To: Design, hydraulics
Subject: Kick-off, 4/2 solenoid directional valve, size NG6

Builders of presses, lifting tables and machine tools need a small valve that reverses a cylinder or motor from a 24 V control. We want a 4/2 solenoid directional valve, supplied with its cable plug. We plan on 60,000 a year.

Function: unpowered, P feeds A and B drains to T. Powered, P feeds B and A drains to T. It must go back by itself when power fails. Many customers run fixed pumps, so the pump must never be blocked while the valve shifts.

Duty: 350 bar at P, A and B; 210 bar at T; 50 l/min, with no more than 15 bar lost on any path. Mineral oil, 10 to 400 cSt, -20 to 80 °C. It may stay powered all day and must still shift hot, at 90% voltage. It may draw 30 W at most when cold.

Mounting: ISO 4401-03, four M5 screws. Seen from above, with x to the right toward B and y down toward P, the screws are at (0, 0), (40.5, -0.75), (40.5, 31.75) and (0, 31). Ports: P (21.5, 25.9), A (12.7, 15.5), B (30.2, 15.5), T (21.5, 5.1), 7.5 mm across at most.

Room: valves stand side by side at 50 mm pitch, so 50 mm wide at most, 170 long and 100 high. Beside the mounting pattern, nothing may reach below the mounting face. Mass 1.6 kg at most.

Electrical: connection to EN 175301-803 form A, two poles and earth, cable of 7 to 9 mm, IP65 when plugged in.

Setting up and service: a fitter must be able to shift the valve by hand without power, using a 3 mm punch and no more than 70 N. A failed coil must be replaceable without opening the oil space.

Processes and suppliers are open.

# The design

**Moving 350 bar with a few dozen newtons**

The hard part is force. Thirty watts in a 50 mm width gives a pull of some tens of newtons. A poppet on a 7 mm seat at 350 bar would need 38.5 mm² x 35 N/mm² = 1,350 N, so I choose a spool, which the pressure surrounds evenly. A pilot stage would give force in plenty, but it adds a second valve and needs pilot pressure before anything shifts. I drive the spool directly.

The solenoid can be dry or oil-filled. A dry one needs a seal round the push pin, and 210 bar on a 5.5 mm pin is 500 N against the magnet. So the armature runs in oil, both spool ends see tank pressure, and the pin needs no seal. In return, the armature's tube must hold 210 bar.

The spool is 12 mm across and moves 3 mm. The bore's galleries run T-A-P-B-T at 8.5 mm pitch. At mid-stroke the P edges are open by 0.4 mm and the T edges by 0.5 mm, so the pump always has a way out. At each end of travel the open edges stand at 1.9 and 2.0 mm and the shut ones overlap by 1.1 and 1.0 mm. The smaller opening is π x 12 x 1.9 = 72 mm², almost twice a 7 mm port, so a larger spool would gain little.

The return spring is 1.2 mm wire, 12 mm outside, with 4.5 active coils: about 3.7 N/mm. Squeezed by 7.5 mm at rest and 10.5 mm shifted, it gives 28 and 39 N. I estimate a flow force that peaks part-way at 23 N when 50 l/min is switched at 350 bar. That leaves the spring 9 N in hand and asks up to 58 N of the solenoid. Both are still to be tested.

**A body full of passages**

Port T lies in the middle of the pattern, but the T galleries lie at the ends of the bore. A body drilled from bar would need cross-holes with pressure-tight plugs to join them. At 60,000 a year I cast it in grey iron GJL-300 round sand cores, which make the galleries, a bridge over the top and a duct round the A passage. Cores shift, so all the control edges sit on two machined grooves, 14 mm across and 6 mm wide, over the 4.2 mm cored galleries of A and B. That covers 0.9 mm of shift each way. The bore is honed, and the spool, hardened 100Cr6, is ground and graded to it for 5 µm of radial clearance.

The body is 65 x 43 x 47 mm. With P, A and B all at 350 bar and T at 210, the four port seals push it off its plate with about 15 kN. Four M5 screws at 8 Nm hold with roughly 32 kN.

**A pressure tube that steers the flux**

A tube wholly of stainless steel would put its 2.5 mm wall as a second gap beside the armature. A tube wholly of iron would let the flux bypass the working gap. So I braze three pieces: a mild-steel pole, a stainless ring and a mild-steel tube, 22 mm outside and 17 mm inside. The ring meets its neighbours on cones. At 210 bar the wall carries 4.8 kN there, over about 256 mm² of joint: 19 N/mm². In the ring, 1.73 x 21 x 121 / 48.75 gives 90 N/mm², against some 205 at yield. The worst plain wall is the short length where the bore opens to 18 mm for the end piece: 110 N/mm² in steel that brazing has annealed.

The brass end piece sees 254 mm² x 21 = 5.3 kN. The tube's wall is rolled into its groove, 2 mm clear of the thread for the coil nut.

The armature is 16.68 mm across and slides in a PTFE foil 0.13 mm thick, which keeps it off the iron. It travels 3.2 mm, 0.2 more than the spool, so that at rest the spool seats on the pole and not on the pin. A 0.3 mm brass shim stops residual magnetism from holding it. The pole's tapered collar evens the pull, which I estimate at 45 to 75 N along the stroke, hot and at 90% voltage.

**A coil that comes off dry**

The bore's axis is 23.5 mm above the mounting face, so a 45 mm can clears the plate by 1 mm and the next valve by 5. The winding has 1,819 turns of 0.4 mm wire. Its mean turn is 100 mm, so 182 m of wire make 25 ohms, and 24² / 25 = 23 W at 20 °C. At -20 °C copper has 0.843 of that resistance, and the coil draws 27 W. A coil 8 mm shorter, with 1,513 turns and 21 ohms, would pull as hard but draw 24² / 21 / 0.843 = 33 W there. The flux returns through a steel can and two 3 mm steel washers.

The coil slides over the tube and is held by a moulded nut. O-rings at both ends keep water out of the gap. A plug on the coil's end would take the length past 170 mm and cover the hand override, so it sits on top.

**Making and buying**

The round metal pieces are turned: pole and end plug from hexagon bar, so that the spanner flats come with the stock, and the can from tube. Washers, terminals, shim and nameplate are stamped, with no web thinner than the sheet. Bobbin, overmould and coil nut are PA6-GF30 mouldings with 0.6° of draft. The cable plug, gasket, O-rings, screws and threaded insert are bought.

**Putting it together**

Pole, ring and tube are brazed and ground as one. Liner, armature with shim and pin, and end piece with its override pin go in; the wall is rolled and the tube leak-tested. For the coil, the two power terminals are pressed into the bobbin and the earth terminal is staked in its washer, the wire is wound and soldered, the bobbin slides into the can, the washers are staked and the whole is overmoulded. Then the tube is screwed into the body, and the spool, washer, spring and end plug go in from the other side. Port seals, coil, nut, nameplate and plug follow.

**Check against the brief**

- Function and return without power: met in the layout. Return against peak flow force: to be tested.
- Pump never blocked: met, by 0.4 mm at the tightest edge. The price is that A and B are briefly joined to T, so a hanging load can dip. Any load that can fall needs a counterbalance valve on its cylinder, which also stops creep through the spool; the data sheet must say so.
- 350 and 210 bar: to be tested. The tube's plain wall starts to yield at about twice its working stress, less what annealing takes. At 30 Nm the M20 x 1 threads would clamp with about 7.5 kN against 6.8 kN of pressure, which is thin even with radial seals. They are tightened to 50 Nm, which gives 12.5 kN.
- 15 bar loss at 50 l/min: to be tested; I estimate 7 bar from P and 10 to 12 to T.
- Oil range: to be tested at both ends.
- Shifting hot at 90% voltage: to be tested.
- 30 W: met, with 27 W at a start at -20 °C and 23 W at 20 °C. The winding needs at least 24² / 30 / 0.843 = 23 ohms at 20 °C, so its 25 ohms leave 8% for the wire's tolerance.
- Continuous duty: to be tested. I estimate 115 °C in the winding with oil at 80 °C; the coil is hot to touch. The can still needs the hot-surface sign on both upper flanks, clear of the plug; the model doesn't have that print yet. The data sheet must ask for gloves at the override.
- ISO 4401-03: met, with screws and ports at the brief's centres and 7 mm ports where 7.5 is allowed.
- Size: met, 159 x 45 x 89 mm in a room of 170 x 50 x 100, and 1 mm above the mounting plane.
- Mass: met, 1.49 kg against 1.6.
- Connection and cable: met by the bought plug and blades 18 mm apart. IP65: to be tested, with a cable in the gland.
- Hand shift at 70 N: a 3 mm punch enters the 3.5 mm hole. The force is to be tested with T unloaded and no flow, where I estimate 55 N. Missed at the peak flow force, which takes it to about 74 N, and with pressure in T: each bar adds 2.8 N on the 6 mm seal, so about 5 bar is the limit. Even a 3 mm pin would take 7.07 x 21 = 148 N at 210 bar. Question to the buyer: will hand shifting with T unloaded and at most 10 l/min do, where the flow force falls to 23 / 5 = 5 N?
- Coil change with the oil closed: met. With the nut off, the coil's 22.2 mm bore slides off the 22 mm tube, which stays shut.
- Volume: the processes suit 60,000 a year; not costed.

There is no detent, so the shifted position lasts only as long as the current. The spool's close fit leaks a little, so the valve will not hold a load by itself.

The override awaits the buyer's answer. If it is no, a lever or a screw must take the pressure force off the punch. That mechanism has still to be worked out, and the model below does not have it.

design.py (build123d, millimetres) builds the pieces and their assembly, and ends with product, the parts list, where each made piece names the folder of its shop programs. Its other words: bodies: what moves as one, the first standing still; joins: how the copies of a body hold; joints: a tree, each at 0 in the pose drawn; stops: copies that meet at the end of a range; followers: pushed along until they touch; springs: their two ends; order: each copy with the way it comes from, and how far; show: about six seconds of the product at work; stands: false if it is held, hung or bolted down; mounted: what a wall, door or bench holds; part_of: the larger machine; in_place: wound, tied or threaded where it sits; yearly: how many are made in a year; spec: the ratings, loads, sizes and flows of such a product. Part 1 of 2:

FILE: design.py
"""4/2 directional spool valve NG6: wet-armature solenoid 24 V DC, spring return, 350 bar."""
from math import asin, atan2, cos, degrees, hypot, radians, sin, tan

from build123d import *


DRAFT, BREAK = 0.6, 0.3  # degrees on mouldings, chamfer on turned edges

# Body
BODY_L, BODY_W, BODY_H, AXIS_Z = 65, 43, 47, 23.5
CORNER_R, EDGE_R = 2, 1
POCKET_W, POCKET_FLOOR, POCKET_R = 12.5, 33.5, 1
ROUNDEL_D, ROUNDEL_DEPTH, ROUNDELS = 18, 0.4, [(-15, 18), (15, 18)]
PANEL_W, PANEL_H, PANEL_DEPTH, PANELS = 8.5, 9.2, 1.2, [*ROUNDELS, (0, 33.5)]
# Mounting face to ISO 4401-03
BOLT_D, BOLTS = 5.5, [(-20.25, -15.5), (20.25, -16.25), (20.25, 16.25), (-20.25, 15.5)]
PORTS = {"P": (1.25, -10.4), "A": (-7.55, 0), "T": (1.25, 10.4), "B": (9.95, 0)}
PORT_D, PORT_DEPTH, RECESS_D, RECESS_DEPTH = 7, 11, 12.4, 1.35
# Bore, galleries T-A-P-B-T and cored passages
BORE_D, PITCH = 12, 8.5
GALLERY_D, GALLERY_W, METER_D, METER_W = 19, 4.2, 14, 6
LEG_D, LEG_FLARE_D, LEG_Z = 7, 13, 9
DUCT_W, DUCT_H, DUCT_X, DUCT_Z, DUCT_BEND = 6.4, 8, -17.5, 8.3, 8
BRIDGE_TOP, BRIDGE_W, BRIDGE_R = 41.5, 10, 7.5
VENT_D, VENT_OFFSET = 2, 7.9
# Both ends of the bore take a nose M20 x 1 with an O-ring 18 x 1.5, tightened to 50 Nm
NOSE_D, NOSE_PITCH, NOSE_L, NOSE_CHAMFER, END_DEPTH = 20, 1, 7.5, 0.7, 10.5
SEAL_BORE, SEAL_NECK, SEAL_W, SEAL_LEAD, END_TAP_DEPTH = 20.3, 18, 2.1, 0.4, 9

# Nameplate
PLATE_L, PLATE_W, PLATE_T, PLATE_ARM_X, PLATE_ARM_Y = 46, 41.5, 0.5, 13.5, 9
PLATE_CORNER_R, PLATE_NOTCH_R = 2, 6.5
PLATE_SCREWS = [(9.5, -15.5), (-9.5, 15.5)]
PLATE_TAP_DEPTH, PLATE_DRILL_DEPTH = 6.5, 8
M3, M3_CORE, M3_CLEAR = 3, 2.5, 3.4

# Spool, spring and end plug
STROKE, FREE_PLAY = 3, 0.2
P_UNDERLAP, T_UNDERLAP = 0.4, 0.5  # open crossover: P is never blocked, and the T edges open first
SPOOL_D = BORE_D - 0.01  # graded to its honed bore, within 0.002
SPOOL_NECK_D, SPIGOT_D, SPIGOT_L, GUIDE_FROM, BUCKET_R, RAMP_L = 7.5, 8, 5, 19, 2, 2.6
SPOOL_END, SPOOL_SHOULDER = NOSE_L + (STROKE - BODY_L) / 2, 24
P_EDGE, T_EDGE = PITCH - METER_W / 2 + P_UNDERLAP, PITCH + METER_W / 2 - T_UNDERLAP
BALANCE_D, BALANCE_W = 11.2, 0.5
BALANCE_GROOVES = [side * (GUIDE_FROM + z) for side in (-1, 1) for z in (1.2, 2.7)]
SEAT_D, SEAT_HOLE, SEAT_T = 13, 8.2, 1
SPRING_D, SPRING_WIRE, SPRING_COILS, SPRING_FREE, SPRING_L = 12, 1.2, 4.5, 20.5, 13  # 28 N at rest, 39 N shifted
SEAT_X = SPOOL_SHOULDER - STROKE / 2
SPRING_X = SEAT_X + SEAT_T
CAP_AF, CAP_H, CAP_BORE, CAP_FLOOR = 24, 7, 14, SPRING_X + SPRING_L - BODY_L / 2

# Core tube; each _AT is measured outward from the body's A end
TUBE_D, TUBE_BORE = 22, 17
FLANGE_AF, FLANGE_T = 27, 4.2
POLE_FACE, POLE_HOLE, COLLAR_L, OIL_SLOT_W, OIL_SLOT_DEPTH = 23.5, 6.5, 2.8, 3, 1
CONE_L, CONE_LAND, RING_L = 2.8, 0.5, 10.8
RING_AT = POLE_FACE + COLLAR_L - CONE_L
TUBE_AT = RING_AT + RING_L - CONE_L
SHIM_D, SHIM_HOLE, SHIM_T = 9, 4.1, 0.3
TRAVEL = STROKE + FREE_PLAY
LINER_T, LINER_SLIT = 0.13, 4  # the slit in degrees
ARMATURE_D, ARMATURE_L, ARMATURE_AT = TUBE_BORE - 2 * LINER_T - 0.06, 34, POLE_FACE + SHIM_T + TRAVEL
OIL_HOLE_D, OIL_HOLES = 3, [(-6, 0), (6, 0)]
PIN_D, PIN_HOLE, PIN_END_D, PIN_GRIP, PIN_AT = 5.5, 4, 4.015, 8, FREE_PLAY - NOSE_L
PIN_SHOULDER = ARMATURE_AT - SHIM_T - PIN_AT
PIN_L, PIN_REAMED = PIN_SHOULDER + PIN_GRIP, PIN_GRIP + 1
HEAD_D, HEAD_T, STEM_BORE, STEM_D, STEM_L = 8, 1.5, 6, 5.94, 15
STEM_GROOVE = (3.5, 5.5, 7.6)  # diameter, from, to
BUSH_AT, BUSH_GROOVE = ARMATURE_AT + ARMATURE_L + HEAD_T, (15, 1.5, 4.2)
LINER_L = BUSH_AT - POLE_FACE - 0.5
BEAD_D, BEAD_FROM, BEAD_TO, BEAD_LAND = 16, 6, 9.5, 2  # along the tube end; the land parts bead and thread
TUBE_PITCH, TUBE_THREAD_L, TUBE_SEAT = 1.5, 9.5, BUSH_AT - TUBE_AT
TUBE_L = TUBE_SEAT + BEAD_TO + BEAD_LAND + TUBE_THREAD_L
BUSH_D, BUSH_L, BUSH_PLAY, BUTTON_HOLE, BUTTON_D, BUTTON_SUNK = 18, 24.7, 0.06, 3.5, 3.3, 0.5

# Coil
CAN_D, CAN_L, CAN_EDGE_R, CAN_RIM = 45, 61, 0.8, 0.4
CAN_BORE, CAN_SEAT, CAN_LEAD, CAN_SLOT_W, CAN_SLOT_L = 41.4, 42.2, 0.15, 8, 18
DIMPLE_D, DIMPLE_AT = 2.5, 57.5
STAKES, STAKE_D, STAKE_T, STAKE_ANGLE = 4, 3, 0.3, 40
FLUX_D, FLUX_T, COIL_BORE = CAN_SEAT - 0.12, 3, 22.2
COIL_SEAL_GAP, COIL_SEAL_CONE = 1.2, 2.1  # O-rings 22 x 1.5
FLUX_AT = [FLANGE_T + COIL_SEAL_GAP, CAN_L - CAN_RIM - FLUX_T]
NUT_AT, NUT_L, NUT_D, NUT_TIP_D, NUT_FACE_D = FLUX_AT[1] + FLUX_T, 26, 33.4, 32.2, 25
NUT_FOOT_D, NUT_FOOT_L, NUT_BEVEL, NUT_WALL = 32, 2, 3.8, 2.2
FLUTES, FLUTE_D, FLUTE_CIRCLE, FLUTE_FROM = 12, 6.2, 34.2, 4
NUT_BORE = TUBE_D + 0.4
NUT_THREAD_FROM = TUBE_AT + TUBE_L - TUBE_THREAD_L + TUBE_PITCH - NUT_AT  # seated, a turn of the tube's thread is spare
# Bobbin and winding
BOBBIN_AT = FLUX_AT[0] + FLUX_T
BOBBIN_L, BOBBIN_D, WINDING_D = FLUX_AT[1] - BOBBIN_AT, 24.4, 39.5
CHEEK_D, CHEEK_T, LEAD_CHEEK_T = 39.6, 0.9, 1.2
BLOCK_W, BLOCK_L, BLOCK_FROM, BLOCK_TO, BLOCK_NECK = 22, 5.6, 23.3, 27.3, 6  # terminal block
LEAD_W, LEAD_T, LEAD_X, WRAP_L, WRAP_T = 0.6, 0.45, 1, 2.4, 0.4

# Connector base; blades and centre thread to EN 175301-803 form A
PLUG_AT, BASE_W, BASE_R, DECK_W, DECK_T, DECK_Z = 17, 28.5, 2.5, 29.5, 4.5, 63
DECK_H, BASE_UP = DECK_Z - AXIS_Z, 20.8
WINDOW_W, WINDOW_H, WINDOW_Y, WINDOW_UP = 5, 6, 9.4, 26.8
SADDLE_D, SADDLE_T = 51, 0.4
BASE_WALL, BOSS_D, WINDOW_DEPTH, COVER, INSERT_D, INSERT_L = 1.5, 6.4, 17.5, 1.1, 4, 6
CORING_W, CORING_TO = 22, 4.6
BLADE_W, BLADE_T, BLADE_R, BLADE_OFFSET, BLADE_H, EARTH_H = 6.3, 0.8, 1, 9, 12, 13
TAIL_X, TAIL_SLOT, TAIL_R, ROOT_TOP, ROOT_END, TAG_W, TAG_L = 10.4, 3, 0.5, 1, 3.6, 1.2, 4
TAIL_W, TAIL_Z = TAIL_SLOT + 0.08, PLUG_AT - TAIL_X - BOBBIN_AT
TAG_UP, TAIL_END, EARTH_END, NICK_UP = BLOCK_TO + 1, BLOCK_FROM + 0.9, 16.5, 19  # above the coil's axis

# Cable plug to EN 175301-803 form A, bought complete with its gasket
GASKET_T, GASKET_SQUEEZE, GASKET_SLOT = 1.5, 0.3, (3, 8.5)
PLUG_W, PLUG_H, PLUG_R, PLUG_WALL = 27.5, 24.3, 1.5, 1.8
PLUG_Z = DECK_Z + GASKET_T - GASKET_SQUEEZE
PLUG_INSIDE = PLUG_W - 2 * PLUG_WALL
LABEL_W, LABEL_H, LABEL_DEPTH = 17, 19.5, 0.3
WELL_D, WELL_DEPTH, SEAM_W = 8.4, 3.3, 0.25
NECK_D, NECK_L, NECK_Z, LIP_D, LIP_L = 22.6, 15.5, 12.7, 21, 1
GLAND_D, GLAND_PITCH, GLAND_THREAD_L, GLAND_IN = 18.6, 1.41, 8, 6  # Pg 11
GLAND_AF, GLAND_HEAD, GLAND_NECK_D, GLAND_NECK_L, GLAND_BORE = 20, 4.5, 17.5, 3.5, 12
GROMMET_D, GROMMET_BORE, GROMMET_L, THRUST_T, CABLE_HOLE = 16, 9, 8, 0.8, 11
GROMMET_SEAT = GLAND_IN + THRUST_T + GROMMET_L  # slack as sold; screwed home, it grips and seals a cable of 7 to 9
# Contact insert
FLOOR_W, FLOOR_T, POST_D = PLUG_INSIDE - 0.3, 2, 7
FLOOR_Z = GASKET_SQUEEZE  # the housing's rim squeezes the gasket, until the floor lands on it
TOWER, TOWER_POCKET, TOWER_TOP, BLADE_SLOT, FUNNEL = (5.4, 9.6), (3.6, 6.9), 14, (1.3, 6.9), 1
HOOK_W, HOOK_T, HOOK_BARB, HOOK_Y, HOOK_Z, HOOK_HEAD = 3, 0.8, 0.6, 8.3, 11, 1.5
PRY_W, PRY_DEPTH, PRY_Y = 3.5, 1.2, 5
CONTACT_W, CONTACT_T, PILLAR, PILLAR_Z = 5, 0.4, (4, 7.6, 5.5), 13
LEAF = [(1.1, PILLAR_Z - CONTACT_T), (0.15, 4.8), (0.8, 3)]  # inner face; drawn free, 0.25 into its blade: 4.5 N
CLAMP_D, CLAMP_OPEN, WIRE_HOLE, WIRE_UP = 2.5, 0.5, 2.4, 2.4  # takes 1.5 mm2

# Bought parts
O_RINGS = {"Port": (9.25, 1.78), "Bore": (SEAL_NECK, 1.5), "Tube end": (BUSH_GROOVE[0], 2),
           "Override": (STEM_GROOVE[0], 1.5), "Coil": (TUBE_D, 1.5)}  # bore and cord; 90 Shore A in the oil
SCREWS = {"Nameplate": (M3, 6), "Centre": (M3, 28), "Clamp": (CLAMP_D, 4)}
WASHER_D, WASHER_HOLE, WASHER_T = 7, 3.2, 0.5  # seals the centre screw

UP = (Align.CENTER, Align.CENTER, Align.MIN)
FOOT = (Align.CENTER, Align.MIN)
CUT = Mode.SUBTRACT


def rod(d, start, end, mode=Mode.ADD):
    """A cylinder on the z axis."""
    with Locations((0, 0, start)):
        Cylinder(d / 2, end - start, align=UP, mode=mode)


def revolved(*corners, mode=Mode.ADD):
    """A section of (diameter, z) corners, revolved about the z axis."""
    revolve(Face(Wire.make_polygon([(d / 2, 0, z) for d, z in corners])), Axis.Z, mode=mode)


def groove(d, start, end):
    revolved((d, start), (CAN_D, start), (CAN_D, end), (d, end), mode=CUT)


def rim(part, z):
    """The largest circular edge at that height."""
    return part.edges().filter_by(GeomType.CIRCLE).filter_by_position(Axis.Z, z - 0.01, z + 0.01).sort_by(SortBy.RADIUS)[-1]


def drafted(length):
    """What a moulded diameter gains over that length."""
    return 2 * length * tan(radians(DRAFT))


def make_ring(d, hole, length):
    with BuildPart() as ring:
        rod(d, 0, length)
        Hole(hole / 2)
    return ring.part


def make_galleries():
    """Five cored galleries, their flared legs down to the ports, and the bridge between the T galleries"""
    with BuildPart() as galleries:
        for place, leg_y in zip(range(-2, 3), (0, 0, PORTS["P"][1], 0, None)):
            with BuildSketch(Plane(along(place * PITCH))):
                Circle(GALLERY_D / 2)
                if leg_y is not None:
                    length = hypot(leg_y, LEG_Z - AXIS_Z)
                    flare = asin((LEG_FLARE_D - LEG_D) / 2 / length)
                    flank = [(at + d / 2 * sin(flare), d / 2 * cos(flare)) for at, d in ((length, LEG_D), (0, LEG_FLARE_D))]
                    with Locations(Rot(0, 0, degrees(atan2(LEG_Z - AXIS_Z, leg_y)))):
                        Polygon(*flank, *[(u, -v) for u, v in reversed(flank)], align=None)
                        with Locations((length, 0)):
                            Circle(LEG_D / 2)
            gallery = extrude(amount=GALLERY_W / 2, both=True, mode=Mode.PRIVATE)
            add(gallery.fillet(1, gallery.faces().filter_by(Axis.X).edges()))
        with BuildSketch(Plane.XZ):
            with Locations((0, AXIS_Z)):
                span, height = 4 * PITCH + GALLERY_W, 2 * (BRIDGE_TOP - AXIS_Z)
                RectangleRounded(span, height, BRIDGE_R)
                RectangleRounded(span - 2 * GALLERY_W, height - 2 * GALLERY_W, BRIDGE_R - GALLERY_W, mode=CUT)
                Rectangle(span, height, align=(Align.CENTER, Align.MAX), mode=CUT)
        extrude(amount=BRIDGE_W / 2, both=True)
    return galleries.part


def make_duct():
    """The cored way from port T round the A leg"""
    x, y = PORTS["T"]
    with BuildPart() as duct:
        with BuildLine(Plane.XY.offset(DUCT_Z)):
            FilletPolyline((x, y), (DUCT_X, y), (DUCT_X, -2), radius=DUCT_BEND)
        with BuildSketch(Plane.YZ.offset(x)):
            with Locations((y, DUCT_Z)):
                SlotOverall(DUCT_H, DUCT_W, rotation=90)
        sweep()
    return duct.part


def with_port_marks(block):
    """Sunk roundels and letter panels, cast in the P side."""
    side = Plane.XZ.offset(BODY_W / 2)
    with BuildPart() as marked:
        add(block)
        with BuildSketch(side):
            with Locations(*ROUNDELS):
                Circle(ROUNDEL_D / 2)
        extrude(amount=-ROUNDEL_DEPTH, taper=10, mode=CUT)
        with BuildSketch(side):
            with Locations(*PANELS):
                RectangleRounded(PANEL_W, PANEL_H, 0.6)
        extrude(amount=-PANEL_DEPTH, taper=10, mode=CUT)
    return marked.part


def make_body():
    with BuildPart() as block:
        Box(BODY_L, BODY_W, BODY_H, align=UP)
        fillet(block.edges().filter_by(Axis.Z), CORNER_R)
        fillet(block.edges().group_by(Axis.Z)[-1], EDGE_R)
    with BuildPart() as pocket:
        with BuildSketch():
            SlotCenterPoint((0, POCKET_W / 2), (0, 0), POCKET_W)
        extrude(amount=BODY_H)
        fillet(pocket.edges().group_by(Axis.Z)[0], POCKET_R)
    with BuildPart() as bore:
        end = BODY_L / 2
        rod(BORE_D, 0, end)
        rod(NOSE_D - NOSE_PITCH, end - END_DEPTH, end)
        rod(NOSE_D, end - END_TAP_DEPTH, end)
        revolved((0, end - SEAL_W), (SEAL_BORE, end - SEAL_W), (SEAL_BORE, end - SEAL_LEAD), (SEAL_BORE + 2 * SEAL_LEAD, end), (0, end))
        rod(METER_D, PITCH - METER_W / 2, PITCH + METER_W / 2)  # metering edges
        with Locations((0, VENT_OFFSET)):
            rod(VENT_D, 2 * PITCH, end)  # the spool's ends see tank pressure
        mirror(about=Plane.XY)
    with BuildPart() as body:
        add(with_port_marks(block.part))
        add([make_galleries(), make_duct()], mode=CUT)
        with Locations(along(0)):
            add(bore.part, mode=CUT)
        with Locations(*[Location((x, y, POCKET_FLOOR), 0 if y > 0 else 180) for x, y in BOLTS]):
            add(pocket.part, mode=CUT)
        with Locations(*BOLTS):
            Hole(BOLT_D / 2)
        with Locations(*PORTS.values()):
            rod(PORT_D, 0, PORT_DEPTH, CUT)
            rod(RECESS_D, 0, RECESS_DEPTH, CUT)
        with Locations(*PLATE_SCREWS):
            rod(M3_CORE, BODY_H - PLATE_DRILL_DEPTH, BODY_H, CUT)
            rod(M3, BODY_H - PLATE_TAP_DEPTH, BODY_H, CUT)
    return body.part


def make_nameplate():
    with BuildPart() as plate:
        with BuildSketch() as cross:
            Rectangle(PLATE_L, 2 * PLATE_ARM_Y)
            Rectangle(2 * PLATE_ARM_X, PLATE_W)
            corners = cross.vertices().sort_by_distance((0, 0, 0))
            fillet(corners[:4], PLATE_NOTCH_R)
            fillet(cross.vertices().sort_by_distance((0, 0, 0))[-8:], PLATE_CORNER_R)
            with Locations(*PLATE_SCREWS):
                Circle(M3_CLEAR / 2, mode=CUT)
        extrude(amount=PLATE_T)
    return plate.part


def make_spool():
    """Two metering lands between two guide lands. The T necks turn the jet outward, against the flow's closing force."""
    with BuildPart() as necks:
        with BuildSketch(Plane.XZ) as bucket:
            root, top = SPOOL_NECK_D / 2, BORE_D / 2
            Polygon((root, T_EDGE), (top, T_EDGE), (top, GUIDE_FROM), (root, GUIDE_FROM - RAMP_L), align=None)
            fillet(bucket.vertices().sort_by_distance((0, 0, 0))[0], BUCKET_R)
        revolve()
        mirror(about=Plane.XY)
    with BuildPart() as spool:
        rod(SPOOL_D, SPOOL_END, SPOOL_SHOULDER)
        rod(SPIGOT_D, SPOOL_SHOULDER, SPOOL_SHOULDER + SPIGOT_L)
        chamfer([rim(spool, SPOOL_END), rim(spool, SPOOL_SHOULDER + SPIGOT_L)], 0.5)
        groove(SPOOL_NECK_D, -P_EDGE, P_EDGE)
        add(necks.part, mode=CUT)
        for z in BALANCE_GROOVES:
            groove(BALANCE_D, z - BALANCE_W / 2, z + BALANCE_W / 2)
    return spool.part


def threaded_nose(part):
    rod(NOSE_D, -NOSE_L, 0)
    chamfer(rim(part, -NOSE_L), NOSE_CHAMFER)
    groove(SEAL_NECK, -SEAL_W, 0)


def make_end_plug():
    with BuildPart() as plug:
        threaded_nose(plug)
        with BuildSketch():
            RegularPolygon(CAP_AF / 2, 6, major_radius=False)
        extrude(amount=CAP_H)
        revolved((CAP_AF - 1, CAP_H), (CAP_AF + 5, CAP_H), (CAP_AF + 5, CAP_H - 1.5), mode=CUT)
        rod(CAP_BORE, -NOSE_L, CAP_FLOOR, CUT)
    return plug.part


def scarf(root, tip):
    """The cone on which the gap ring is brazed to pole and tube, from outside to inside."""
    return [(TUBE_D, root), (TUBE_D - 2 * CONE_LAND, root), (TUBE_BORE + 2 * CONE_LAND, tip), (TUBE_BORE, tip)]


def make_pole():
    """The armature dips into the tapered collar, which evens the pull: 45 to 75 N along the stroke, hot and at 90% voltage."""
    with BuildPart() as pole:
        threaded_nose(pole)
        with BuildSketch():
            RegularPolygon(FLANGE_AF / 2, 6, major_radius=False)
        extrude(amount=FLANGE_T)
        revolved((0, FLANGE_T), (TUBE_D, FLANGE_T), *scarf(RING_AT, RING_AT + CONE_L), (TUBE_BORE, POLE_FACE), (0, POLE_FACE))
        Hole(POLE_HOLE / 2)
        with Locations((0, 0, -NOSE_L)):  # lets oil past the resting spool
            Box(NOSE_D, OIL_SLOT_W, OIL_SLOT_DEPTH, align=UP, mode=CUT)
    return pole.part


def make_gap_ring():
    with BuildPart() as ring:
        revolved(*scarf(0, CONE_L), *reversed(scarf(RING_L, RING_L - CONE_L)))
    return ring.part


def make_core_tube(rolled=True):
    """Its full wall is rolled into the groove of the tube end, which 210 bar push out with 5.3 kN."""
    start, end, depth = TUBE_SEAT + BEAD_FROM, TUBE_SEAT + BEAD_TO, (BUSH_D - BEAD_D) / 2
    with BuildPart() as tube:
        revolved(*scarf(CONE_L, 0), (TUBE_BORE, TUBE_SEAT), (BUSH_D, TUBE_SEAT), (BUSH_D, TUBE_L - 2 * SEAL_LEAD),
                 (BUSH_D + 2 * SEAL_LEAD, TUBE_L), (TUBE_D - 2, TUBE_L), (TUBE_D, TUBE_L - 1))
        if rolled:
            revolved((BUSH_D, start), (BEAD_D, start), (BEAD_D, end), (BUSH_D, end))
            revolved((TUBE_D, start - 0.2), (TUBE_D - 2 * depth, start + 0.8), (TUBE_D - 2 * depth, end - 0.8), (TUBE_D, end), mode=CUT)
    return tube.part


def make_tube_end():
    with BuildPart() as bush:
        rod(BUSH_D - BUSH_PLAY, 0, BUSH_L)
        chamfer([rim(bush, 0), rim(bush, BUSH_L)], BREAK)
        groove(*BUSH_GROOVE)
        groove(BEAD_D, BEAD_FROM, BEAD_TO)
        Hole(BUTTON_HOLE / 2)
        rod(STEM_BORE - 0.2, 0, STEM_L + 1, CUT)
        rod(STEM_BORE, 0, STEM_L + 0.4, CUT)
        Cone(STEM_BORE / 2 + SEAL_LEAD, STEM_BORE / 2, SEAL_LEAD, align=UP, mode=CUT)
    return bush.part


def make_override_pin():
    with BuildPart() as pin:
        rod(HEAD_D, -HEAD_T, 0)
        rod(STEM_D, 0, STEM_L)
        rod(BUTTON_D, STEM_L, BUSH_L - BUTTON_SUNK)
        chamfer([rim(pin, STEM_L), rim(pin, BUSH_L - BUTTON_SUNK)], BREAK)
        groove(*STEM_GROOVE)
    return pin.part


def make_liner():
    """The armature's bearing: a slit PTFE foil, which keeps it centred and off the iron."""
    with BuildPart() as liner:
        Cylinder(TUBE_BORE / 2, LINER_L, 360 - LINER_SLIT, align=None)
        Hole(TUBE_BORE / 2 - LINER_T)
    return liner.part


def make_armature():
    with BuildPart() as armature:
        rod(ARMATURE_D, 0, ARMATURE_L)
        chamfer([rim(armature, 0), rim(armature, ARMATURE_L)], BREAK)
        rod(PIN_HOLE, 0, PIN_REAMED, CUT)
        rod(PIN_HOLE - 0.2, PIN_REAMED, PIN_REAMED + 1, CUT)
        with Locations(*OIL_HOLES):
            Hole(OIL_HOLE_D / 2)
    return armature.part


def make_push_pin():
    """Its shoulder holds the shim on the armature."""
    with BuildPart() as pin:
        rod(PIN_D, 0, PIN_SHOULDER)
        rod(PIN_END_D, PIN_SHOULDER, PIN_L)
        chamfer([rim(pin, 0), rim(pin, PIN_L)], BREAK)
    return pin.part


def make_can_slot():
    with BuildPart() as slot:
        with BuildSketch(Plane.ZX):
            SlotOverall(2 * CAN_SLOT_L, CAN_SLOT_W)
        extrude(amount=CAN_D)
    return slot.part


def make_can(staked=True):
    """Its y axis points up, to the plug. The bobbin's terminal block slides in along the slot."""
    with BuildPart() as stake:  # a lug pushed from the seat's wall over a washer; it leaves a pit of its own size
        rod(STAKE_D, 0, STAKE_T)
        split(bisect_by=Plane.YZ.offset(STAKE_D / 4), keep=Keep.BOTTOM)
    with BuildPart() as can:
        rod(CAN_D, 0, CAN_L)
        fillet([rim(can, 0), rim(can, CAN_L)], CAN_EDGE_R)
        mouth = CAN_SEAT + 2 * CAN_LEAD
        revolved((0, 0), (mouth, 0), (CAN_SEAT, CAN_LEAD), (CAN_SEAT, BOBBIN_AT), (CAN_BORE, BOBBIN_AT), (CAN_BORE, FLUX_AT[1]),
                 (CAN_SEAT, FLUX_AT[1]), (CAN_SEAT, CAN_L - CAN_LEAD), (mouth, CAN_L), (0, CAN_L), mode=CUT)
        add(make_can_slot(), mode=CUT)
        if staked:
            for face, way in ((Plane.XY.offset(NUT_AT), 1), (-Plane.XY.offset(FLUX_AT[0]), -1)):
                with Locations(face), PolarLocations(CAN_SEAT / 2, STAKES, way * STAKE_ANGLE):
                    add(stake.part)
                    add(Pos(0, 0, STAKE_T) * stake.part, mode=CUT)
            with Locations(Plane.XZ.offset(-CAN_D / 2)), Locations((0, DIMPLE_AT)):  # punched onto the washer's rim
                Cone(DIMPLE_D / 2, 0, 0.3 * DIMPLE_D, align=UP, mode=CUT)
    return can.part


def make_earth_washer(staked=True):
    """The flux washer at the body's end. The flanks of its notch are staked over the earth terminal's tail and into its nicks."""
    with BuildPart() as washer:
        add(make_ring(FLUX_D, COIL_BORE, FLUX_T))
        with BuildSketch():
            with Locations((0, EARTH_END)):
                RectangleRounded(TAIL_W, FLUX_D, TAIL_R, align=FOOT)
        extrude(amount=FLUX_T, mode=CUT)
        if staked:
            with Locations((0, NICK_UP)), GridLocations(TAIL_W, 0, 2, 1):
                rod(STAKE_D / 2, 0, FLUX_T)
                rod(STAKE_D, 0, 2 * STAKE_T, CUT)
            add(outward(FLUX_AT[0]).inverse() * EARTH_BLADE * make_terminal(earth_outline()), mode=CUT)
    return washer.part


def make_leads():
    """The wire's start and end, as the room they take: up the cheek's grooves, across, and round the terminals' tags."""
    outer, tag = LEAD_X + LEAD_W, BLADE_OFFSET - BLADE_T / 2
    with BuildPart() as leads:
        for side, start in ((1, BOBBIN_D / 2), (-1, WINDING_D / 2 - LEAD_W)):
            corners = [(LEAD_X, start), (outer, start), (outer, TAG_UP), (tag, TAG_UP), (tag, TAG_UP + TAG_W), (LEAD_X, TAG_UP + TAG_W)]
            with BuildSketch(Plane.XY.offset(LEAD_CHEEK_T)):
                Polygon(*[(side * x, y) for x, y in corners[::side]], align=None)
            extrude(amount=-LEAD_T)
        with BuildSketch(Plane.XY.offset(LEAD_CHEEK_T - LEAD_T)):
            with Locations((0, TAG_UP + TAG_W / 2)), GridLocations(2 * BLADE_OFFSET, 0, 2, 1):
                Rectangle(BLADE_T + 2 * WRAP_T, TAG_W + 2 * WRAP_T)
                Rectangle(BLADE_T, TAG_W, mode=CUT)
        extrude(amount=WRAP_L)
    return leads.part


def make_winding():
    """Seventeen layers and their tape wrap."""
    with BuildPart() as winding:
        rod(WINDING_D, LEAD_CHEEK_T, BOBBIN_L - CHEEK_T)
        Hole(BOBBIN_D / 2)
        add(make_leads())
    return winding.part


def make_winding_room():
    """The room between the bobbin's drafted cheeks, out past the terminal block."""
    lean = drafted(2 * DECK_H - BOBBIN_D) / 4
    with BuildPart() as room:
        revolved((BOBBIN_D, LEAD_CHEEK_T), (2 * DECK_H, LEAD_CHEEK_T - lean), (2 * DECK_H, BOBBIN_L - CHEEK_T + lean),
                 (BOBBIN_D, BOBBIN_L - CHEEK_T))
    return room.part


def make_bobbin():
    """One cheek carries a block with a pocket for each power terminal, and has a groove for each lead."""
    mouth = COIL_BORE + drafted(BOBBIN_L / 2)
    with BuildPart() as bobbin:
        rod(CHEEK_D, 0, BOBBIN_L)
        with BuildSketch():
            Rectangle(BLOCK_NECK, BLOCK_FROM + 1, align=FOOT)
        extrude(amount=LEAD_CHEEK_T)
        with BuildSketch(Plane.XY.offset(LEAD_CHEEK_T)):
            with Locations((0, BLOCK_FROM)):
                Rectangle(BLOCK_W, BLOCK_TO - BLOCK_FROM, align=FOOT)
        extrude(amount=BLOCK_L, dir=(0, 0, -1), taper=DRAFT)
        with BuildSketch():  # the earth terminal leans in this notch
            with Locations((0, BLOCK_TO)):
                Rectangle(TAIL_W + 2 * COVER, 2 * BLOCK_L)
        extrude(amount=BLOCK_L, dir=(0, 0, -1), taper=-DRAFT, mode=CUT)
        revolved((0, 0), (mouth, 0), (COIL_BORE, BOBBIN_L / 2), (mouth, BOBBIN_L), (0, BOBBIN_L), mode=CUT)
        add([make_winding_room(), make_leads(), make_terminal_pockets()], mode=CUT)
    return bobbin.part


def make_terminal_pockets():
    with BuildPart() as pockets:
        with Locations((0, TAIL_END, TAIL_Z)), GridLocations(2 * BLADE_OFFSET, 0, 2, 1):
            Box(BLADE_T, BLOCK_L, TAIL_SLOT, align=(*FOOT, Align.CENTER))
    return pockets.part


def power_outline():
    """With the deck at y = 0. The tail stands in the bobbin; the wire is wrapped round the tag and soldered."""
    x, left, right = BLADE_W / 2, TAIL_X - TAIL_W / 2, TAIL_X + TAIL_W / 2
    tag, end = TAG_UP - DECK_H, TAIL_END - DECK_H
    return [(x, BLADE_H, BLADE_R), (-x, BLADE_H, BLADE_R), (-x, -ROOT_END, BLADE_R), (left, -ROOT_END, BLADE_R), (left, tag + TAG_W),
            (left - TAG_L, tag + TAG_W), (left - TAG_L, tag), (left, tag), (left, end, TAIL_R), (right, end, TAIL_R),
            (right, -ROOT_TOP, BLADE_R), (x, -ROOT_TOP, TAIL_R)]


def earth_outline():
    """With the deck at y = 0. The tail passes through the can's slot into the earth washer."""
    x, nick = TAIL_W / 2, NICK_UP - DECK_H
    half = [(x, EARTH_END - DECK_H, TAIL_R), (x, nick - 1), (x - 0.6, nick, TAIL_R), (x, nick + 1), (x, -ROOT_END, TAIL_R),
            (BLADE_W / 2, -ROOT_END, TAIL_R), (BLADE_W / 2, EARTH_H, BLADE_R)]
    return half + [(-u, *rest) for u, *rest in reversed(half)]


def make_terminal(outline):
    """A flat blank from its (x, y, radius) corners."""
    with BuildPart() as terminal:
        with BuildSketch() as blank:
            Polygon(*[corner[:2] for corner in outline], align=None)
            for x, y, radius in (corner for corner in outline if len(corner) == 3):
                fillet(blank.vertices().sort_by_distance((x, y, 0))[0], radius)
        extrude(amount=BLADE_T / 2, both=True)
    return terminal.part


def make_parted_block(width, bottom, top, radius):
    """A square block with round corners, whose ends are drafted from a parting at y = 0."""
    half, crown = width / 2, drafted(width) / 4
    with BuildPart() as block:
        with BuildSketch(Plane.XY.offset(bottom)) as plan:
            Polygon((half, 0), (half - crown, half), (crown - half, half), (-half, 0), (crown - half, -half), (half - crown, -half))
            fillet([v for v in plan.vertices() if abs(v.Y) > 1], radius)
        extrude(amount=top - bottom)
    return block.part


def make_base_hollows(shank=1):
    """The connector base is cored out from the body's side, inboard and outboard of the power terminals"""
    floor, roof = TAG_UP + TAG_W + BASE_WALL, DECK_H - ROOT_END - COVER
    inboard = (2 * (BLADE_OFFSET - COVER) - BLADE_T, TAIL_W + 2 * COVER, roof, BASE_W / 2 - CORING_TO - BASE_WALL)
    outboard = (BASE_W - 2 * BASE_WALL, 2 * (BLADE_OFFSET + COVER) + BLADE_T, DECK_H - DECK_T / 2, BASE_W / 2 + CORING_TO - BASE_WALL)
    with BuildPart() as hollows:
        for over, between, top, depth in (inboard, outboard):
            with BuildSketch(Plane.YZ.offset(BASE_W / 2)) as mouths:
                with Locations((0, floor)):
                    Rectangle(over, top - floor, align=FOOT)
                    Rectangle(between, DECK_H, mode=CUT)
            extrude(amount=depth, dir=(-1, 0, 0), taper=DRAFT)
            extrude(mouths.sketch, amount=shank, dir=(1, 0, 0))
    return hollows.part


def make_base_coring():
    """Under the gasket, the base is cored out round the threaded insert and on its free side"""
    with BuildPart() as coring:
        with BuildSketch(Plane.XY.offset(DECK_H)):
            with Locations(((CORING_TO - CORING_W / 2) / 2, 0)):
                RectangleRounded(CORING_TO + CORING_W / 2, 2 * (WINDOW_Y - COVER) - WINDOW_W, 1)
            Circle(BOSS_D / 2, mode=CUT)
            Rectangle(BOSS_D, BASE_WALL, align=(Align.MIN, Align.CENTER), mode=CUT)
        extrude(amount=DECK_H - CAN_D / 2 - BASE_WALL, dir=(0, 0, -1), taper=DRAFT)
        with BuildSketch(Plane.XY.offset(DECK_H)):
            with Locations((-(CORING_TO + CORING_W / 2) / 2, 0)):
                RectangleRounded(CORING_W / 2 - CORING_TO, CORING_W, 1)
            with Locations((-COVER, 0)):
                RectangleRounded(2 * CORING_TO, 2 * (BLADE_OFFSET - COVER) - BLADE_T, 1)
            Rectangle(CORING_W, BOSS_D + BASE_WALL, mode=CUT)
        extrude(amount=DECK_H - WINDOW_UP - WINDOW_H / 2 - BASE_WALL, dir=(0, 0, -1), taper=DRAFT)
    return coring.part


def make_base_windows(shank=1):
    with BuildPart() as windows:
        with BuildSketch(Plane.YZ.offset(-BASE_W / 2)) as mouths:
            with Locations((-WINDOW_Y, WINDOW_UP), (WINDOW_Y, WINDOW_UP)):
                Rectangle(WINDOW_W, WINDOW_H)
        extrude(amount=WINDOW_DEPTH, taper=DRAFT)
        extrude(mouths.sketch, amount=shank, dir=(-1, 0, 0))
    return windows.part


def make_overmould():
    """Fills the can round the winding, and rises through its slot as the connector base. Origin on the coil's axis."""
    with BuildPart() as filling:
        rod(CAN_D, CAN_EDGE_R, CAN_L)
        add(make_can_slot(), mode=Mode.INTERSECT)
        rod(CAN_BORE, BOBBIN_AT, FLUX_AT[1])
        rod(CAN_SEAT, 0, BOBBIN_AT, CUT)
        rod(WINDING_D, BOBBIN_AT, CAN_L, CUT)
    with BuildPart() as mould:
        base = make_parted_block(BASE_W, BASE_UP, DECK_H - DECK_T, BASE_R)
        add(Pos(-SADDLE_T) * base)
        Cylinder(SADDLE_D / 2, CAN_L, rotation=(0, 90, 0), mode=Mode.INTERSECT)
        add([base, make_parted_block(DECK_W, DECK_H - DECK_T, DECK_H, BASE_R)])
        Cylinder(CAN_D / 2, CAN_L, rotation=(0, 90, 0), mode=CUT)
        add([make_base_hollows(), make_base_coring(), make_base_windows()], mode=CUT)
        with Locations(COIL.inverse()):
            add(outward(0) * filling.part)
            add([outward(BOBBIN_AT) * part for part in (make_bobbin(), make_terminal_pockets(), make_leads())], mode=CUT)
            add([place * make_terminal(power_outline()) for place in POWER_BLADES], mode=CUT)
            add(EARTH_BLADE * make_terminal(earth_outline()), mode=CUT)
        with Locations((0, 0, DECK_H)):
            Hole(INSERT_D / 2, INSERT_L)
            Hole(M3_CORE / 2, 2 * INSERT_L)
    return mould.part


def make_coil_nut():
    with BuildPart() as nut:
        revolved((0, 0), (NUT_FOOT_D, 0), (NUT_FOOT_D, NUT_FOOT_L), (NUT_D, NUT_FOOT_L),
                 (NUT_TIP_D, NUT_L - NUT_BEVEL), (NUT_FACE_D, NUT_L), (0, NUT_L))
        with Locations((0, 0, FLUTE_FROM)), PolarLocations(FLUTE_CIRCLE / 2, FLUTES):
            Cone(FLUTE_D / 2, (FLUTE_D + drafted(NUT_L)) / 2, NUT_L, align=UP, mode=CUT)
        # the cone presses the O-ring on both the tube and the flux washer
        Cone(TUBE_D / 2 + COIL_SEAL_CONE, TUBE_D / 2, COIL_SEAL_CONE, align=UP, mode=CUT)
        Cone((NUT_BORE + drafted(NUT_THREAD_FROM)) / 2, NUT_BORE / 2, NUT_THREAD_FROM, align=UP, mode=CUT)
        rod(TUBE_D, NUT_THREAD_FROM, NUT_L - NUT_WALL, CUT)  # M22 x 1.5
        Hole(BUSH_D / 2 + 0.2)
    return nut.part


def make_gasket():
    with BuildPart() as gasket:
        with BuildSketch():
            RectangleRounded(PLUG_W, PLUG_W, PLUG_R)
            Circle(M3_CLEAR / 2, mode=CUT)
            with Locations(*POLES), Locations((BLADE_OFFSET, 0)):
                SlotOverall(GASKET_SLOT[1], GASKET_SLOT[0], rotation=90, mode=CUT)
        extrude(amount=GASKET_T)
    return gasket.part


def make_plug_housing():
    with BuildPart() as gland_bore:
        revolved((0, 0), (GLAND_D, 0), (GLAND_D, -GLAND_THREAD_L), (GROMMET_D + 0.4, -GLAND_THREAD_L),
                 (GROMMET_D, -GROMMET_SEAT), (0, -GROMMET_SEAT))
        rod(CABLE_HOLE, -NECK_L - PLUG_WALL - 0.5, 0)
    with BuildPart() as housing:
        add(make_parted_block(PLUG_W, 0, PLUG_H, PLUG_R))
        fillet(housing.edges().group_by(Axis.Z)[-1], PLUG_R - 0.3)
        with BuildSketch(Plane(NECK_MOUTH).offset(-NECK_L - PLUG_WALL)):
            Circle(NECK_D / 2 + drafted(NECK_L) / 2)
        extrude(amount=NECK_L + PLUG_WALL - LIP_L, taper=DRAFT)
        fillet(housing.edges().sort_by(Axis.X)[0], 0.6)
        with Locations(NECK_MOUTH):
            rod(LIP_D, -LIP_L, 0)
        with BuildSketch():
            RectangleRounded(PLUG_INSIDE, PLUG_INSIDE, 1)
        extrude(amount=PLUG_H - PLUG_WALL, taper=DRAFT, mode=CUT)
        with BuildSketch(Plane.XY.offset(HOOK_Z - 0.2)):  # a recess in all four walls latches the insert at each quarter turn
            RectangleRounded(PLUG_INSIDE + 2 * HOOK_BARB, PLUG_INSIDE + 2 * HOOK_BARB, PLUG_R)
        extrude(amount=HOOK_HEAD + 0.4, mode=CUT)
        with Locations((0, 0, PLUG_H)):  # parting seam
            Box(PLUG_W, SEAM_W, SEAM_W, mode=CUT)
        with BuildSketch(Plane.XY.offset(PLUG_H - PLUG_WALL)):
            Circle(WELL_D / 2 + PLUG_WALL)
        extrude(amount=WELL_DEPTH, dir=(0, 0, -1), taper=2)
        with BuildSketch(Plane.XY.offset(PLUG_H)):
            Circle(WELL_D / 2)
        extrude(amount=WELL_DEPTH, dir=(0, 0, -1), taper=2, mode=CUT)
        Hole(M3_CLEAR / 2)
        with Locations(NECK_MOUTH):
            add(gland_bore.part, mode=CUT)
        with BuildSketch(Plane.XZ.offset(PLUG_W / 2), Plane.XZ.offset(-PLUG_W / 2)):
            with Locations((0, PLUG_H / 2)):
                RectangleRounded(LABEL_W, LABEL_H, PLUG_R)
        extrude(amount=LABEL_DEPTH, both=True, mode=CUT)
    return housing.part


def make_contact_insert():
    """Funnels lead the blades into three towers; four hooks latch it in the housing."""
    with BuildPart() as hook:
        with BuildSketch(Plane.XZ):
            Polygon((0, FLOOR_Z), (0, HOOK_Z - 0.2), (HOOK_BARB, HOOK_Z), (HOOK_BARB, HOOK_Z + 0.3), (0, HOOK_Z + HOOK_HEAD),
                    (-HOOK_T, HOOK_Z + HOOK_HEAD), (-HOOK_T, FLOOR_Z), align=None)
        extrude(amount=HOOK_W / 2, both=True)
    with BuildPart() as pocket:
        for z, wider in ((FLOOR_Z, 2 * FUNNEL), (FLOOR_Z + FLOOR_T, 0)):
            with BuildSketch(Plane.XY.offset(z)):
                Rectangle(BLADE_SLOT[0] + wider, BLADE_SLOT[1] + wider)
        loft()
        for z, size in ((FLOOR_Z + FLOOR_T, TOWER_POCKET), (PILLAR_Z, PILLAR[:2])):
            with Locations((0, 0, z)):
                Box(*size, TOWER_TOP, align=UP)
    with BuildPart() as insert:
        with BuildSketch(Plane.XY.offset(FLOOR_Z)):
            RectangleRounded(FLOOR_W, FLOOR_W, 1)
            with Locations((-FLOOR_W / 2, PRY_Y)):  # a screwdriver levers the insert out here
                Rectangle(2 * PRY_DEPTH, PRY_W, mode=CUT)
        extrude(amount=FLOOR_T)
        rod(POST_D, FLOOR_Z, PLUG_H - PLUG_WALL - WELL_DEPTH)
        Hole(M3_CLEAR / 2)
        with PolarLocations(FLOOR_W / 2, 4), Locations((0, HOOK_Y)):
            add(hook.part)
        with Locations(*POLES), Locations((BLADE_OFFSET, 0)):
            with Locations((0, 0, FLOOR_Z)):
                Box(*TOWER, TOWER_TOP - FLOOR_Z, align=UP)
            add(pocket.part, mode=CUT)
    return insert.part


def make_contact():
    """A fork that grips its blade from both sides."""
    with BuildPart() as contact:
        with BuildSketch(Plane.XZ):
            (x, z), outer = LEAF[0], [(u + CONTACT_T, v) for u, v in reversed(LEAF)]
            Polygon((0, PILLAR_Z), (0, z), *LEAF, *outer, (x + CONTACT_T, PILLAR_Z), align=None)
            mirror(about=Plane.YZ)
        extrude(amount=CONTACT_W / 2, both=True)
    return contact.part


def make_clamp_pillar():
    """The wire is pushed into the cross hole, under the screw's tip."""
    with BuildPart() as pillar:
        Box(*PILLAR, align=UP)
        with Locations(Location((0, 0, WIRE_UP), (90, 0, 0))):
            Hole(WIRE_HOLE / 2)
        rod(CLAMP_D, WIRE_UP - 1, PILLAR[2], CUT)
    return pillar.part


def make_gland_nut():
    head = GLAND_THREAD_L + GLAND_NECK_L
    top = head + GLAND_HEAD
    with BuildPart() as nut:
        rod(GLAND_D, 0, GLAND_THREAD_L)
        chamfer(rim(nut, 0), 0.8)
        rod(GLAND_NECK_D, GLAND_THREAD_L, head)
        with BuildSketch(Plane.XY.offset(head)) as hexagon:
            RegularPolygon(GLAND_AF / 2, 6, major_radius=False, rotation=30)
            fillet(hexagon.vertices(), 1)
            with PolarLocations(GLAND_AF / 2, 6):  # sunk flats leave a rib at each corner
                Trapezoid(9.5, 0.7, 25, rotation=90, mode=CUT)
        extrude(amount=GLAND_HEAD)
        revolved((0, 0), (GLAND_BORE - drafted(top), 0), (GLAND_BORE, top - 1), (GLAND_BORE + 2, top), (0, top), mode=CUT)
    return nut.part


def make_o_ring(name):
    bore, cord = O_RINGS[name]
    with BuildPart() as ring:
        Torus((bore + cord) / 2, cord / 2)
    return ring.part


def make_threaded_insert():
    with BuildPart() as insert:
        rod(INSERT_D, -INSERT_L, 0)
        Hole(M3 / 2)
    return insert.part


def make_pan_screw(name):
    """ISO 7045."""
    d, length = SCREWS[name]
    head_d, head_h = {2.5: (5, 2.1), 3: (5.6, 2.4)}[d]
    with BuildPart() as screw:
        rod(head_d, 0, head_h)
        fillet(rim(screw, head_h), head_h / 2)
        rod(d, -length, 0)
        with Locations((0, 0, head_h)):
            for turn in (0, 90):
                Box(d, d / 4, head_h, rotation=(0, 0, turn), mode=CUT)
    return screw.part


def along(x):
    """On the spool's axis, with z toward the B end and y up."""
    return Plane.YZ.shift_origin((0, 0, AXIS_Z)).offset(x).location


def outward(at):
    """On the solenoid's axis, with z away from the body and y up."""
    return along(-BODY_L / 2 - at) * Rot(0, 180, 0)


def thread(male, d, pitch, start, end):
    return {"male": male, "d": d, "pitch": pitch, "from": [0, 0, start], "to": [0, 0, end]}

PLUG_X = -BODY_L / 2 - PLUG_AT
COIL, DECK, PLUG = (Pos(PLUG_X, 0, z) for z in (AXIS_Z, DECK_Z, PLUG_Z))
POLES = [Rot(0, 0, turn) for turn in (90, -90, 0)]  # 1, 2 and earth
POWER_BLADES = [DECK * Plane.XZ.offset(side * BLADE_OFFSET).location for side in (-1, 1)]
EARTH_BLADE = DECK * Plane.YZ.offset(BLADE_OFFSET).location
SOCKETS = [PLUG * pole * Pos(BLADE_OFFSET) for pole in POLES]
MOUTH_X = -PLUG_W / 2 - NECK_L
NECK_MOUTH = Plane((MOUTH_X, 0, NECK_Z), x_dir=(0, -1, 0), z_dir=(-1, 0, 0)).location

NOSE_THREAD = thread(True, NOSE_D, NOSE_PITCH, -NOSE_L, -SEAL_W)
NUT_THREAD = thread(False, TUBE_D, TUBE_PITCH, NUT_THREAD_FROM, NUT_L - NUT_WALL)
GLAND_THREAD = thread(True, GLAND_D, GLAND_PITCH, 0, GLAND_THREAD_L)
NECK_THREAD = GLAND_THREAD | {"male": False, "from": [MOUTH_X, 0, NECK_Z], "to": [MOUTH_X + GLAND_THREAD_L, 0, NECK_Z]}
BODY_THREADS = [NOSE_THREAD | {"male": False, "from": [side * (BODY_L / 2 - SEAL_W), 0, AXIS_Z],
                               "to": [side * (BODY_L / 2 - END_TAP_DEPTH), 0, AXIS_Z]} for side in (-1, 1)]

if __name__ == "__main__":
    assembly = Compound(children=[
        Location() * make_body(),  # Body-1
        *[Pos(x, y, RECESS_DEPTH - O_RINGS["Port"][1] / 2) * make_o_ring("Port") for x, y in PORTS.values()],  # Port O-ring
        Pos(0, 0, BODY_H) * make_nameplate(),  # Nameplate-1
        *[Pos(x, y, BODY_H + PLATE_T) * make_pan_screw("Nameplate") for x, y in PLATE_SCREWS],  # Nameplate screw
        along(-STROKE / 2) * make_spool(),  # Spool-1
        along(SEAT_X) * make_ring(SEAT_D, SEAT_HOLE, SEAT_T),  # Spool washer-1
        along(SPRING_X) * make_ring(SPRING_D, SPRING_D - 2 * SPRING_WIRE, SPRING_L),  # Return spring-1
        along(BODY_L / 2) * Rot(0, 0, 30) * make_end_plug(),  # End plug-1
        *[along(side * (BODY_L - SEAL_W) / 2) * make_o_ring("Bore") for side in (-1, 1)],  # Bore O-ring
        outward(0) * make_pole(),  # Pole-1
        outward(RING_AT) * make_gap_ring(),  # Gap ring-1
        outward(TUBE_AT) * make_core_tube(),  # Core tube-1
        outward(POLE_FACE) * make_liner(),  # Liner-1
        outward(ARMATURE_AT) * make_armature(),  # Armature-1
        outward(PIN_AT) * make_push_pin(),  # Push pin-1
        outward(ARMATURE_AT - SHIM_T) * make_ring(SHIM_D, SHIM_HOLE, SHIM_T),  # Shim-1
        outward(BUSH_AT) * make_tube_end(),  # Tube end-1
        outward(BUSH_AT + sum(BUSH_GROOVE[1:]) / 2) * make_o_ring("Tube end"),  # Tube end O-ring-1
        outward(BUSH_AT) * make_override_pin(),  # Override pin-1
        outward(BUSH_AT + sum(STEM_GROOVE[1:]) / 2) * make_o_ring("Override"),  # Override O-ring-1
        outward(0) * make_can(),  # Can-1
        outward(FLUX_AT[0]) * make_earth_washer(),  # Earth washer-1
        outward(FLUX_AT[1]) * make_ring(FLUX_D, COIL_BORE, FLUX_T),  # Flux washer-1
        outward(BOBBIN_AT) * make_bobbin(),  # Bobbin-1
        outward(BOBBIN_AT) * make_winding(),  # Winding-1
        COIL * make_overmould(),  # Overmould-1
        *[place * make_terminal(power_outline()) for place in POWER_BLADES],  # Power terminal
        EARTH_BLADE * make_terminal(earth_outline()),  # Earth terminal-1
        DECK * make_threaded_insert(),  # Threaded insert-1
        *[outward(at + COIL_SEAL_GAP / 2) * make_o_ring("Coil") for at in (FLANGE_T, NUT_AT)],  # Coil O-ring
        outward(NUT_AT) * Rot(0, 0, 12) * make_coil_nut(),  # Coil nut-1
        DECK * make_gasket(),  # Gasket-1
        PLUG * make_plug_housing(),  # Plug housing-1
        PLUG * make_contact_insert(),  # Contact insert-1
        *[place * make_contact() for place in SOCKETS],  # Contact
        *[place * Pos(0, 0, PILLAR_Z) * make_clamp_pillar() for place in SOCKETS],  # Clamp pillar
        *[place * Pos(0, 0, PILLAR_Z + PILLAR[2] + CLAMP_OPEN) * make_pan_screw("Clamp") for place in SOCKETS],  # Clamp screw
        PLUG * Pos(0, 0, PLUG_H - WELL_DEPTH) * make_ring(WASHER_D, WASHER_HOLE, WASHER_T),  # Sealing washer-1
        PLUG * Pos(0, 0, PLUG_H - WELL_DEPTH + WASHER_T) * make_pan_screw("Centre"),  # Centre screw-1
        PLUG * NECK_MOUTH * Pos(0, 0, -GROMMET_SEAT) * make_ring(GROMMET_D, GROMMET_BORE, GROMMET_L),  # Grommet-1
        PLUG * NECK_MOUTH * Pos(0, 0, -GLAND_IN - THRUST_T) * make_ring(GROMMET_D, CABLE_HOLE, THRUST_T),  # Thrust washer-1
        PLUG * NECK_MOUTH * Pos(0, 0, -GLAND_IN) * make_gland_nut(),  # Gland nut-1
    ])


def made(name, material, finish, **more):
    return {name: {"folder": name.lower().replace(" ", "_"), "material": material, "finish": finish, **more}}


def of_plug(name, material, finish, **more):
    return {name: {"bought": "cable plug EN 175301-803 form A, 2 + PE, Pg 11, 10 A", "material": material, "finish": finish, **more}}


def put(way, travel, *copies):
    return {"put": list(copies), "from": way, "travel": travel}


def flow(source, sink, bar, open_at):
    return {"of": "mineral oil", "bar": bar, "in": [*PORTS[source], 3], "out": [*PORTS[sink], 3], "bore": 6,
            "open": {"override": open_at}, "shut": {"override": TRAVEL - open_at}}


A_END, B_END, ABOVE, BELOW = [-1, 0, 0], [1, 0, 0], [0, 0, 1], [0, 0, -1]
BLACK = "#343338 plastic"

product = {
    "name": "4/2 solenoid directional valve NG6",
    "yearly": 60000,
    "pieces": {
        **made("Body", "cast iron GJL-300", "blackened steel", threads=BODY_THREADS),  # phosphated iron
        **made("Nameplate", "aluminium 5052-H32", "#4a4948 paint"),
        **made("Spool", "bearing steel 100Cr6", "steel"),
        **made("Spool washer", "steel DC01", "steel"),
        **made("Return spring", "spring steel", "steel"),
        **made("End plug", "free-cutting steel 11SMnPb30", "zinc steel", threads=[NOSE_THREAD]),
        **made("Pole", "mild steel S235", "blackened steel", threads=[NOSE_THREAD]),
        **made("Gap ring", "stainless steel 304", "stainless steel"),
        **made("Core tube", "mild steel S235", "blackened steel", set=True,
               threads=[thread(True, TUBE_D, TUBE_PITCH, TUBE_L - TUBE_THREAD_L, TUBE_L)]),
        **made("Liner", "PTFE", "white plastic", flexible=True),
        **made("Armature", "free-cutting steel 11SMnPb30", "steel"),
        **made("Push pin", "stainless steel 304", "stainless steel"),
        **made("Shim", "brass C260", "brass"),
        **made("Tube end", "brass C360", "brass"),
        **made("Override pin", "brass C360", "brass"),
        **made("Can", "mild steel S235", "zinc steel", set=True),
        **made("Earth washer", "steel DC01", "zinc steel", set=True),
        **made("Flux washer", "steel DC01", "zinc steel"),
        **made("Bobbin", "PA6-GF30 V0", BLACK),
        **made("Winding", "copper winding", "copper"),
        **made("Overmould", "PA6-GF30 V0", BLACK),
        **made("Power terminal", "brass C260", "tin"),
        **made("Earth terminal", "brass C260", "tin"),
        **made("Coil nut", "PA6-GF30", BLACK, threads=[NUT_THREAD]),
        "Gasket": {"bought": "flat gasket EN 175301-803 form A", "material": "rubber NBR", "finish": "black rubber"},
        **of_plug("Plug housing", "PA6-GF30 V0", BLACK, threads=[NECK_THREAD]),
        **of_plug("Contact insert", "PA6-GF30 V0", BLACK),
        **of_plug("Contact", "phosphor bronze", "tin", flexible=True),
        **of_plug("Clamp pillar", "brass C360", "tin"),
        **of_plug("Clamp screw", "cold-heading steel C10C", "zinc steel"),
        **of_plug("Grommet", "rubber NBR", "black rubber"),
        **of_plug("Thrust washer", "steel DC01", "zinc steel"),
        **of_plug("Gland nut", "PA6-GF30", BLACK, threads=[GLAND_THREAD]),
        **{f"{name} O-ring": {"bought": f"ORING {bore}x{cord}", "material": "rubber NBR"} for name, (bore, cord) in O_RINGS.items()},
        **{f"{name} screw": {"bought": "ISO7045 M{}x{}".format(*SCREWS[name])} for name in ("Nameplate", "Centre")},
        "Threaded insert": {"bought": f"INSERT M3x{INSERT_L}"},
        "Sealing washer": {"bought": "NYLON M3"},
    },
    "bodies": {
        "valve": ["Body-1"],
        "spool": ["Spool-1", "Spool washer-1"],
        "armature": ["Armature-1", "Push pin-1", "Shim-1"],
        "override": ["Override pin-1", "Override O-ring-1"],
    },
    "joins": [
        # copper brazed in a vacuum furnace, which also anneals the iron, then ground inside and out; 210 bar put 19 N/mm2 on each cone
        ["Gap ring-1", "Pole-1", "braze"], ["Core tube-1", "Gap ring-1", "braze"],
        ["Core tube-1", "Tube end-1", "crimp"],  # a rolled bead
        ["Push pin-1", "Armature-1", "press"],
        *[[f"Port O-ring-{n}", "Body-1", "press"] for n in (1, 2, 3, 4)],  # pushed in by hand, 12.8 across in a recess of 12.4
        ["Can-1", "Earth washer-1", "stake"], ["Can-1", "Flux washer-1", "stake"],
        *[[f"Power terminal-{n}", "Bobbin-1", "press"] for n in (1, 2)],
        *[[f"Power terminal-{n}", "Winding-1", "solder"] for n in (1, 2)],  # high-melting solder; tested before it is canned
        ["Earth washer-1", "Earth terminal-1", "stake"],
        *[["Overmould-1", copy, "overmould"] for copy in
          ("Can-1", "Earth washer-1", "Flux washer-1", "Bobbin-1", "Winding-1",
           "Power terminal-1", "Power terminal-2", "Earth terminal-1", "Threaded insert-1")],
        ["Contact insert-1", "Plug housing-1", "snap"],
    ],
    "joints": [{"name": name, "type": "slide", "on": "valve", "moves": name, "at": [0, 0, AXIS_Z], "axis": B_END, "range": [0, end]}
               for name, end in (("override", TRAVEL), ("armature", TRAVEL), ("spool", STROKE))],
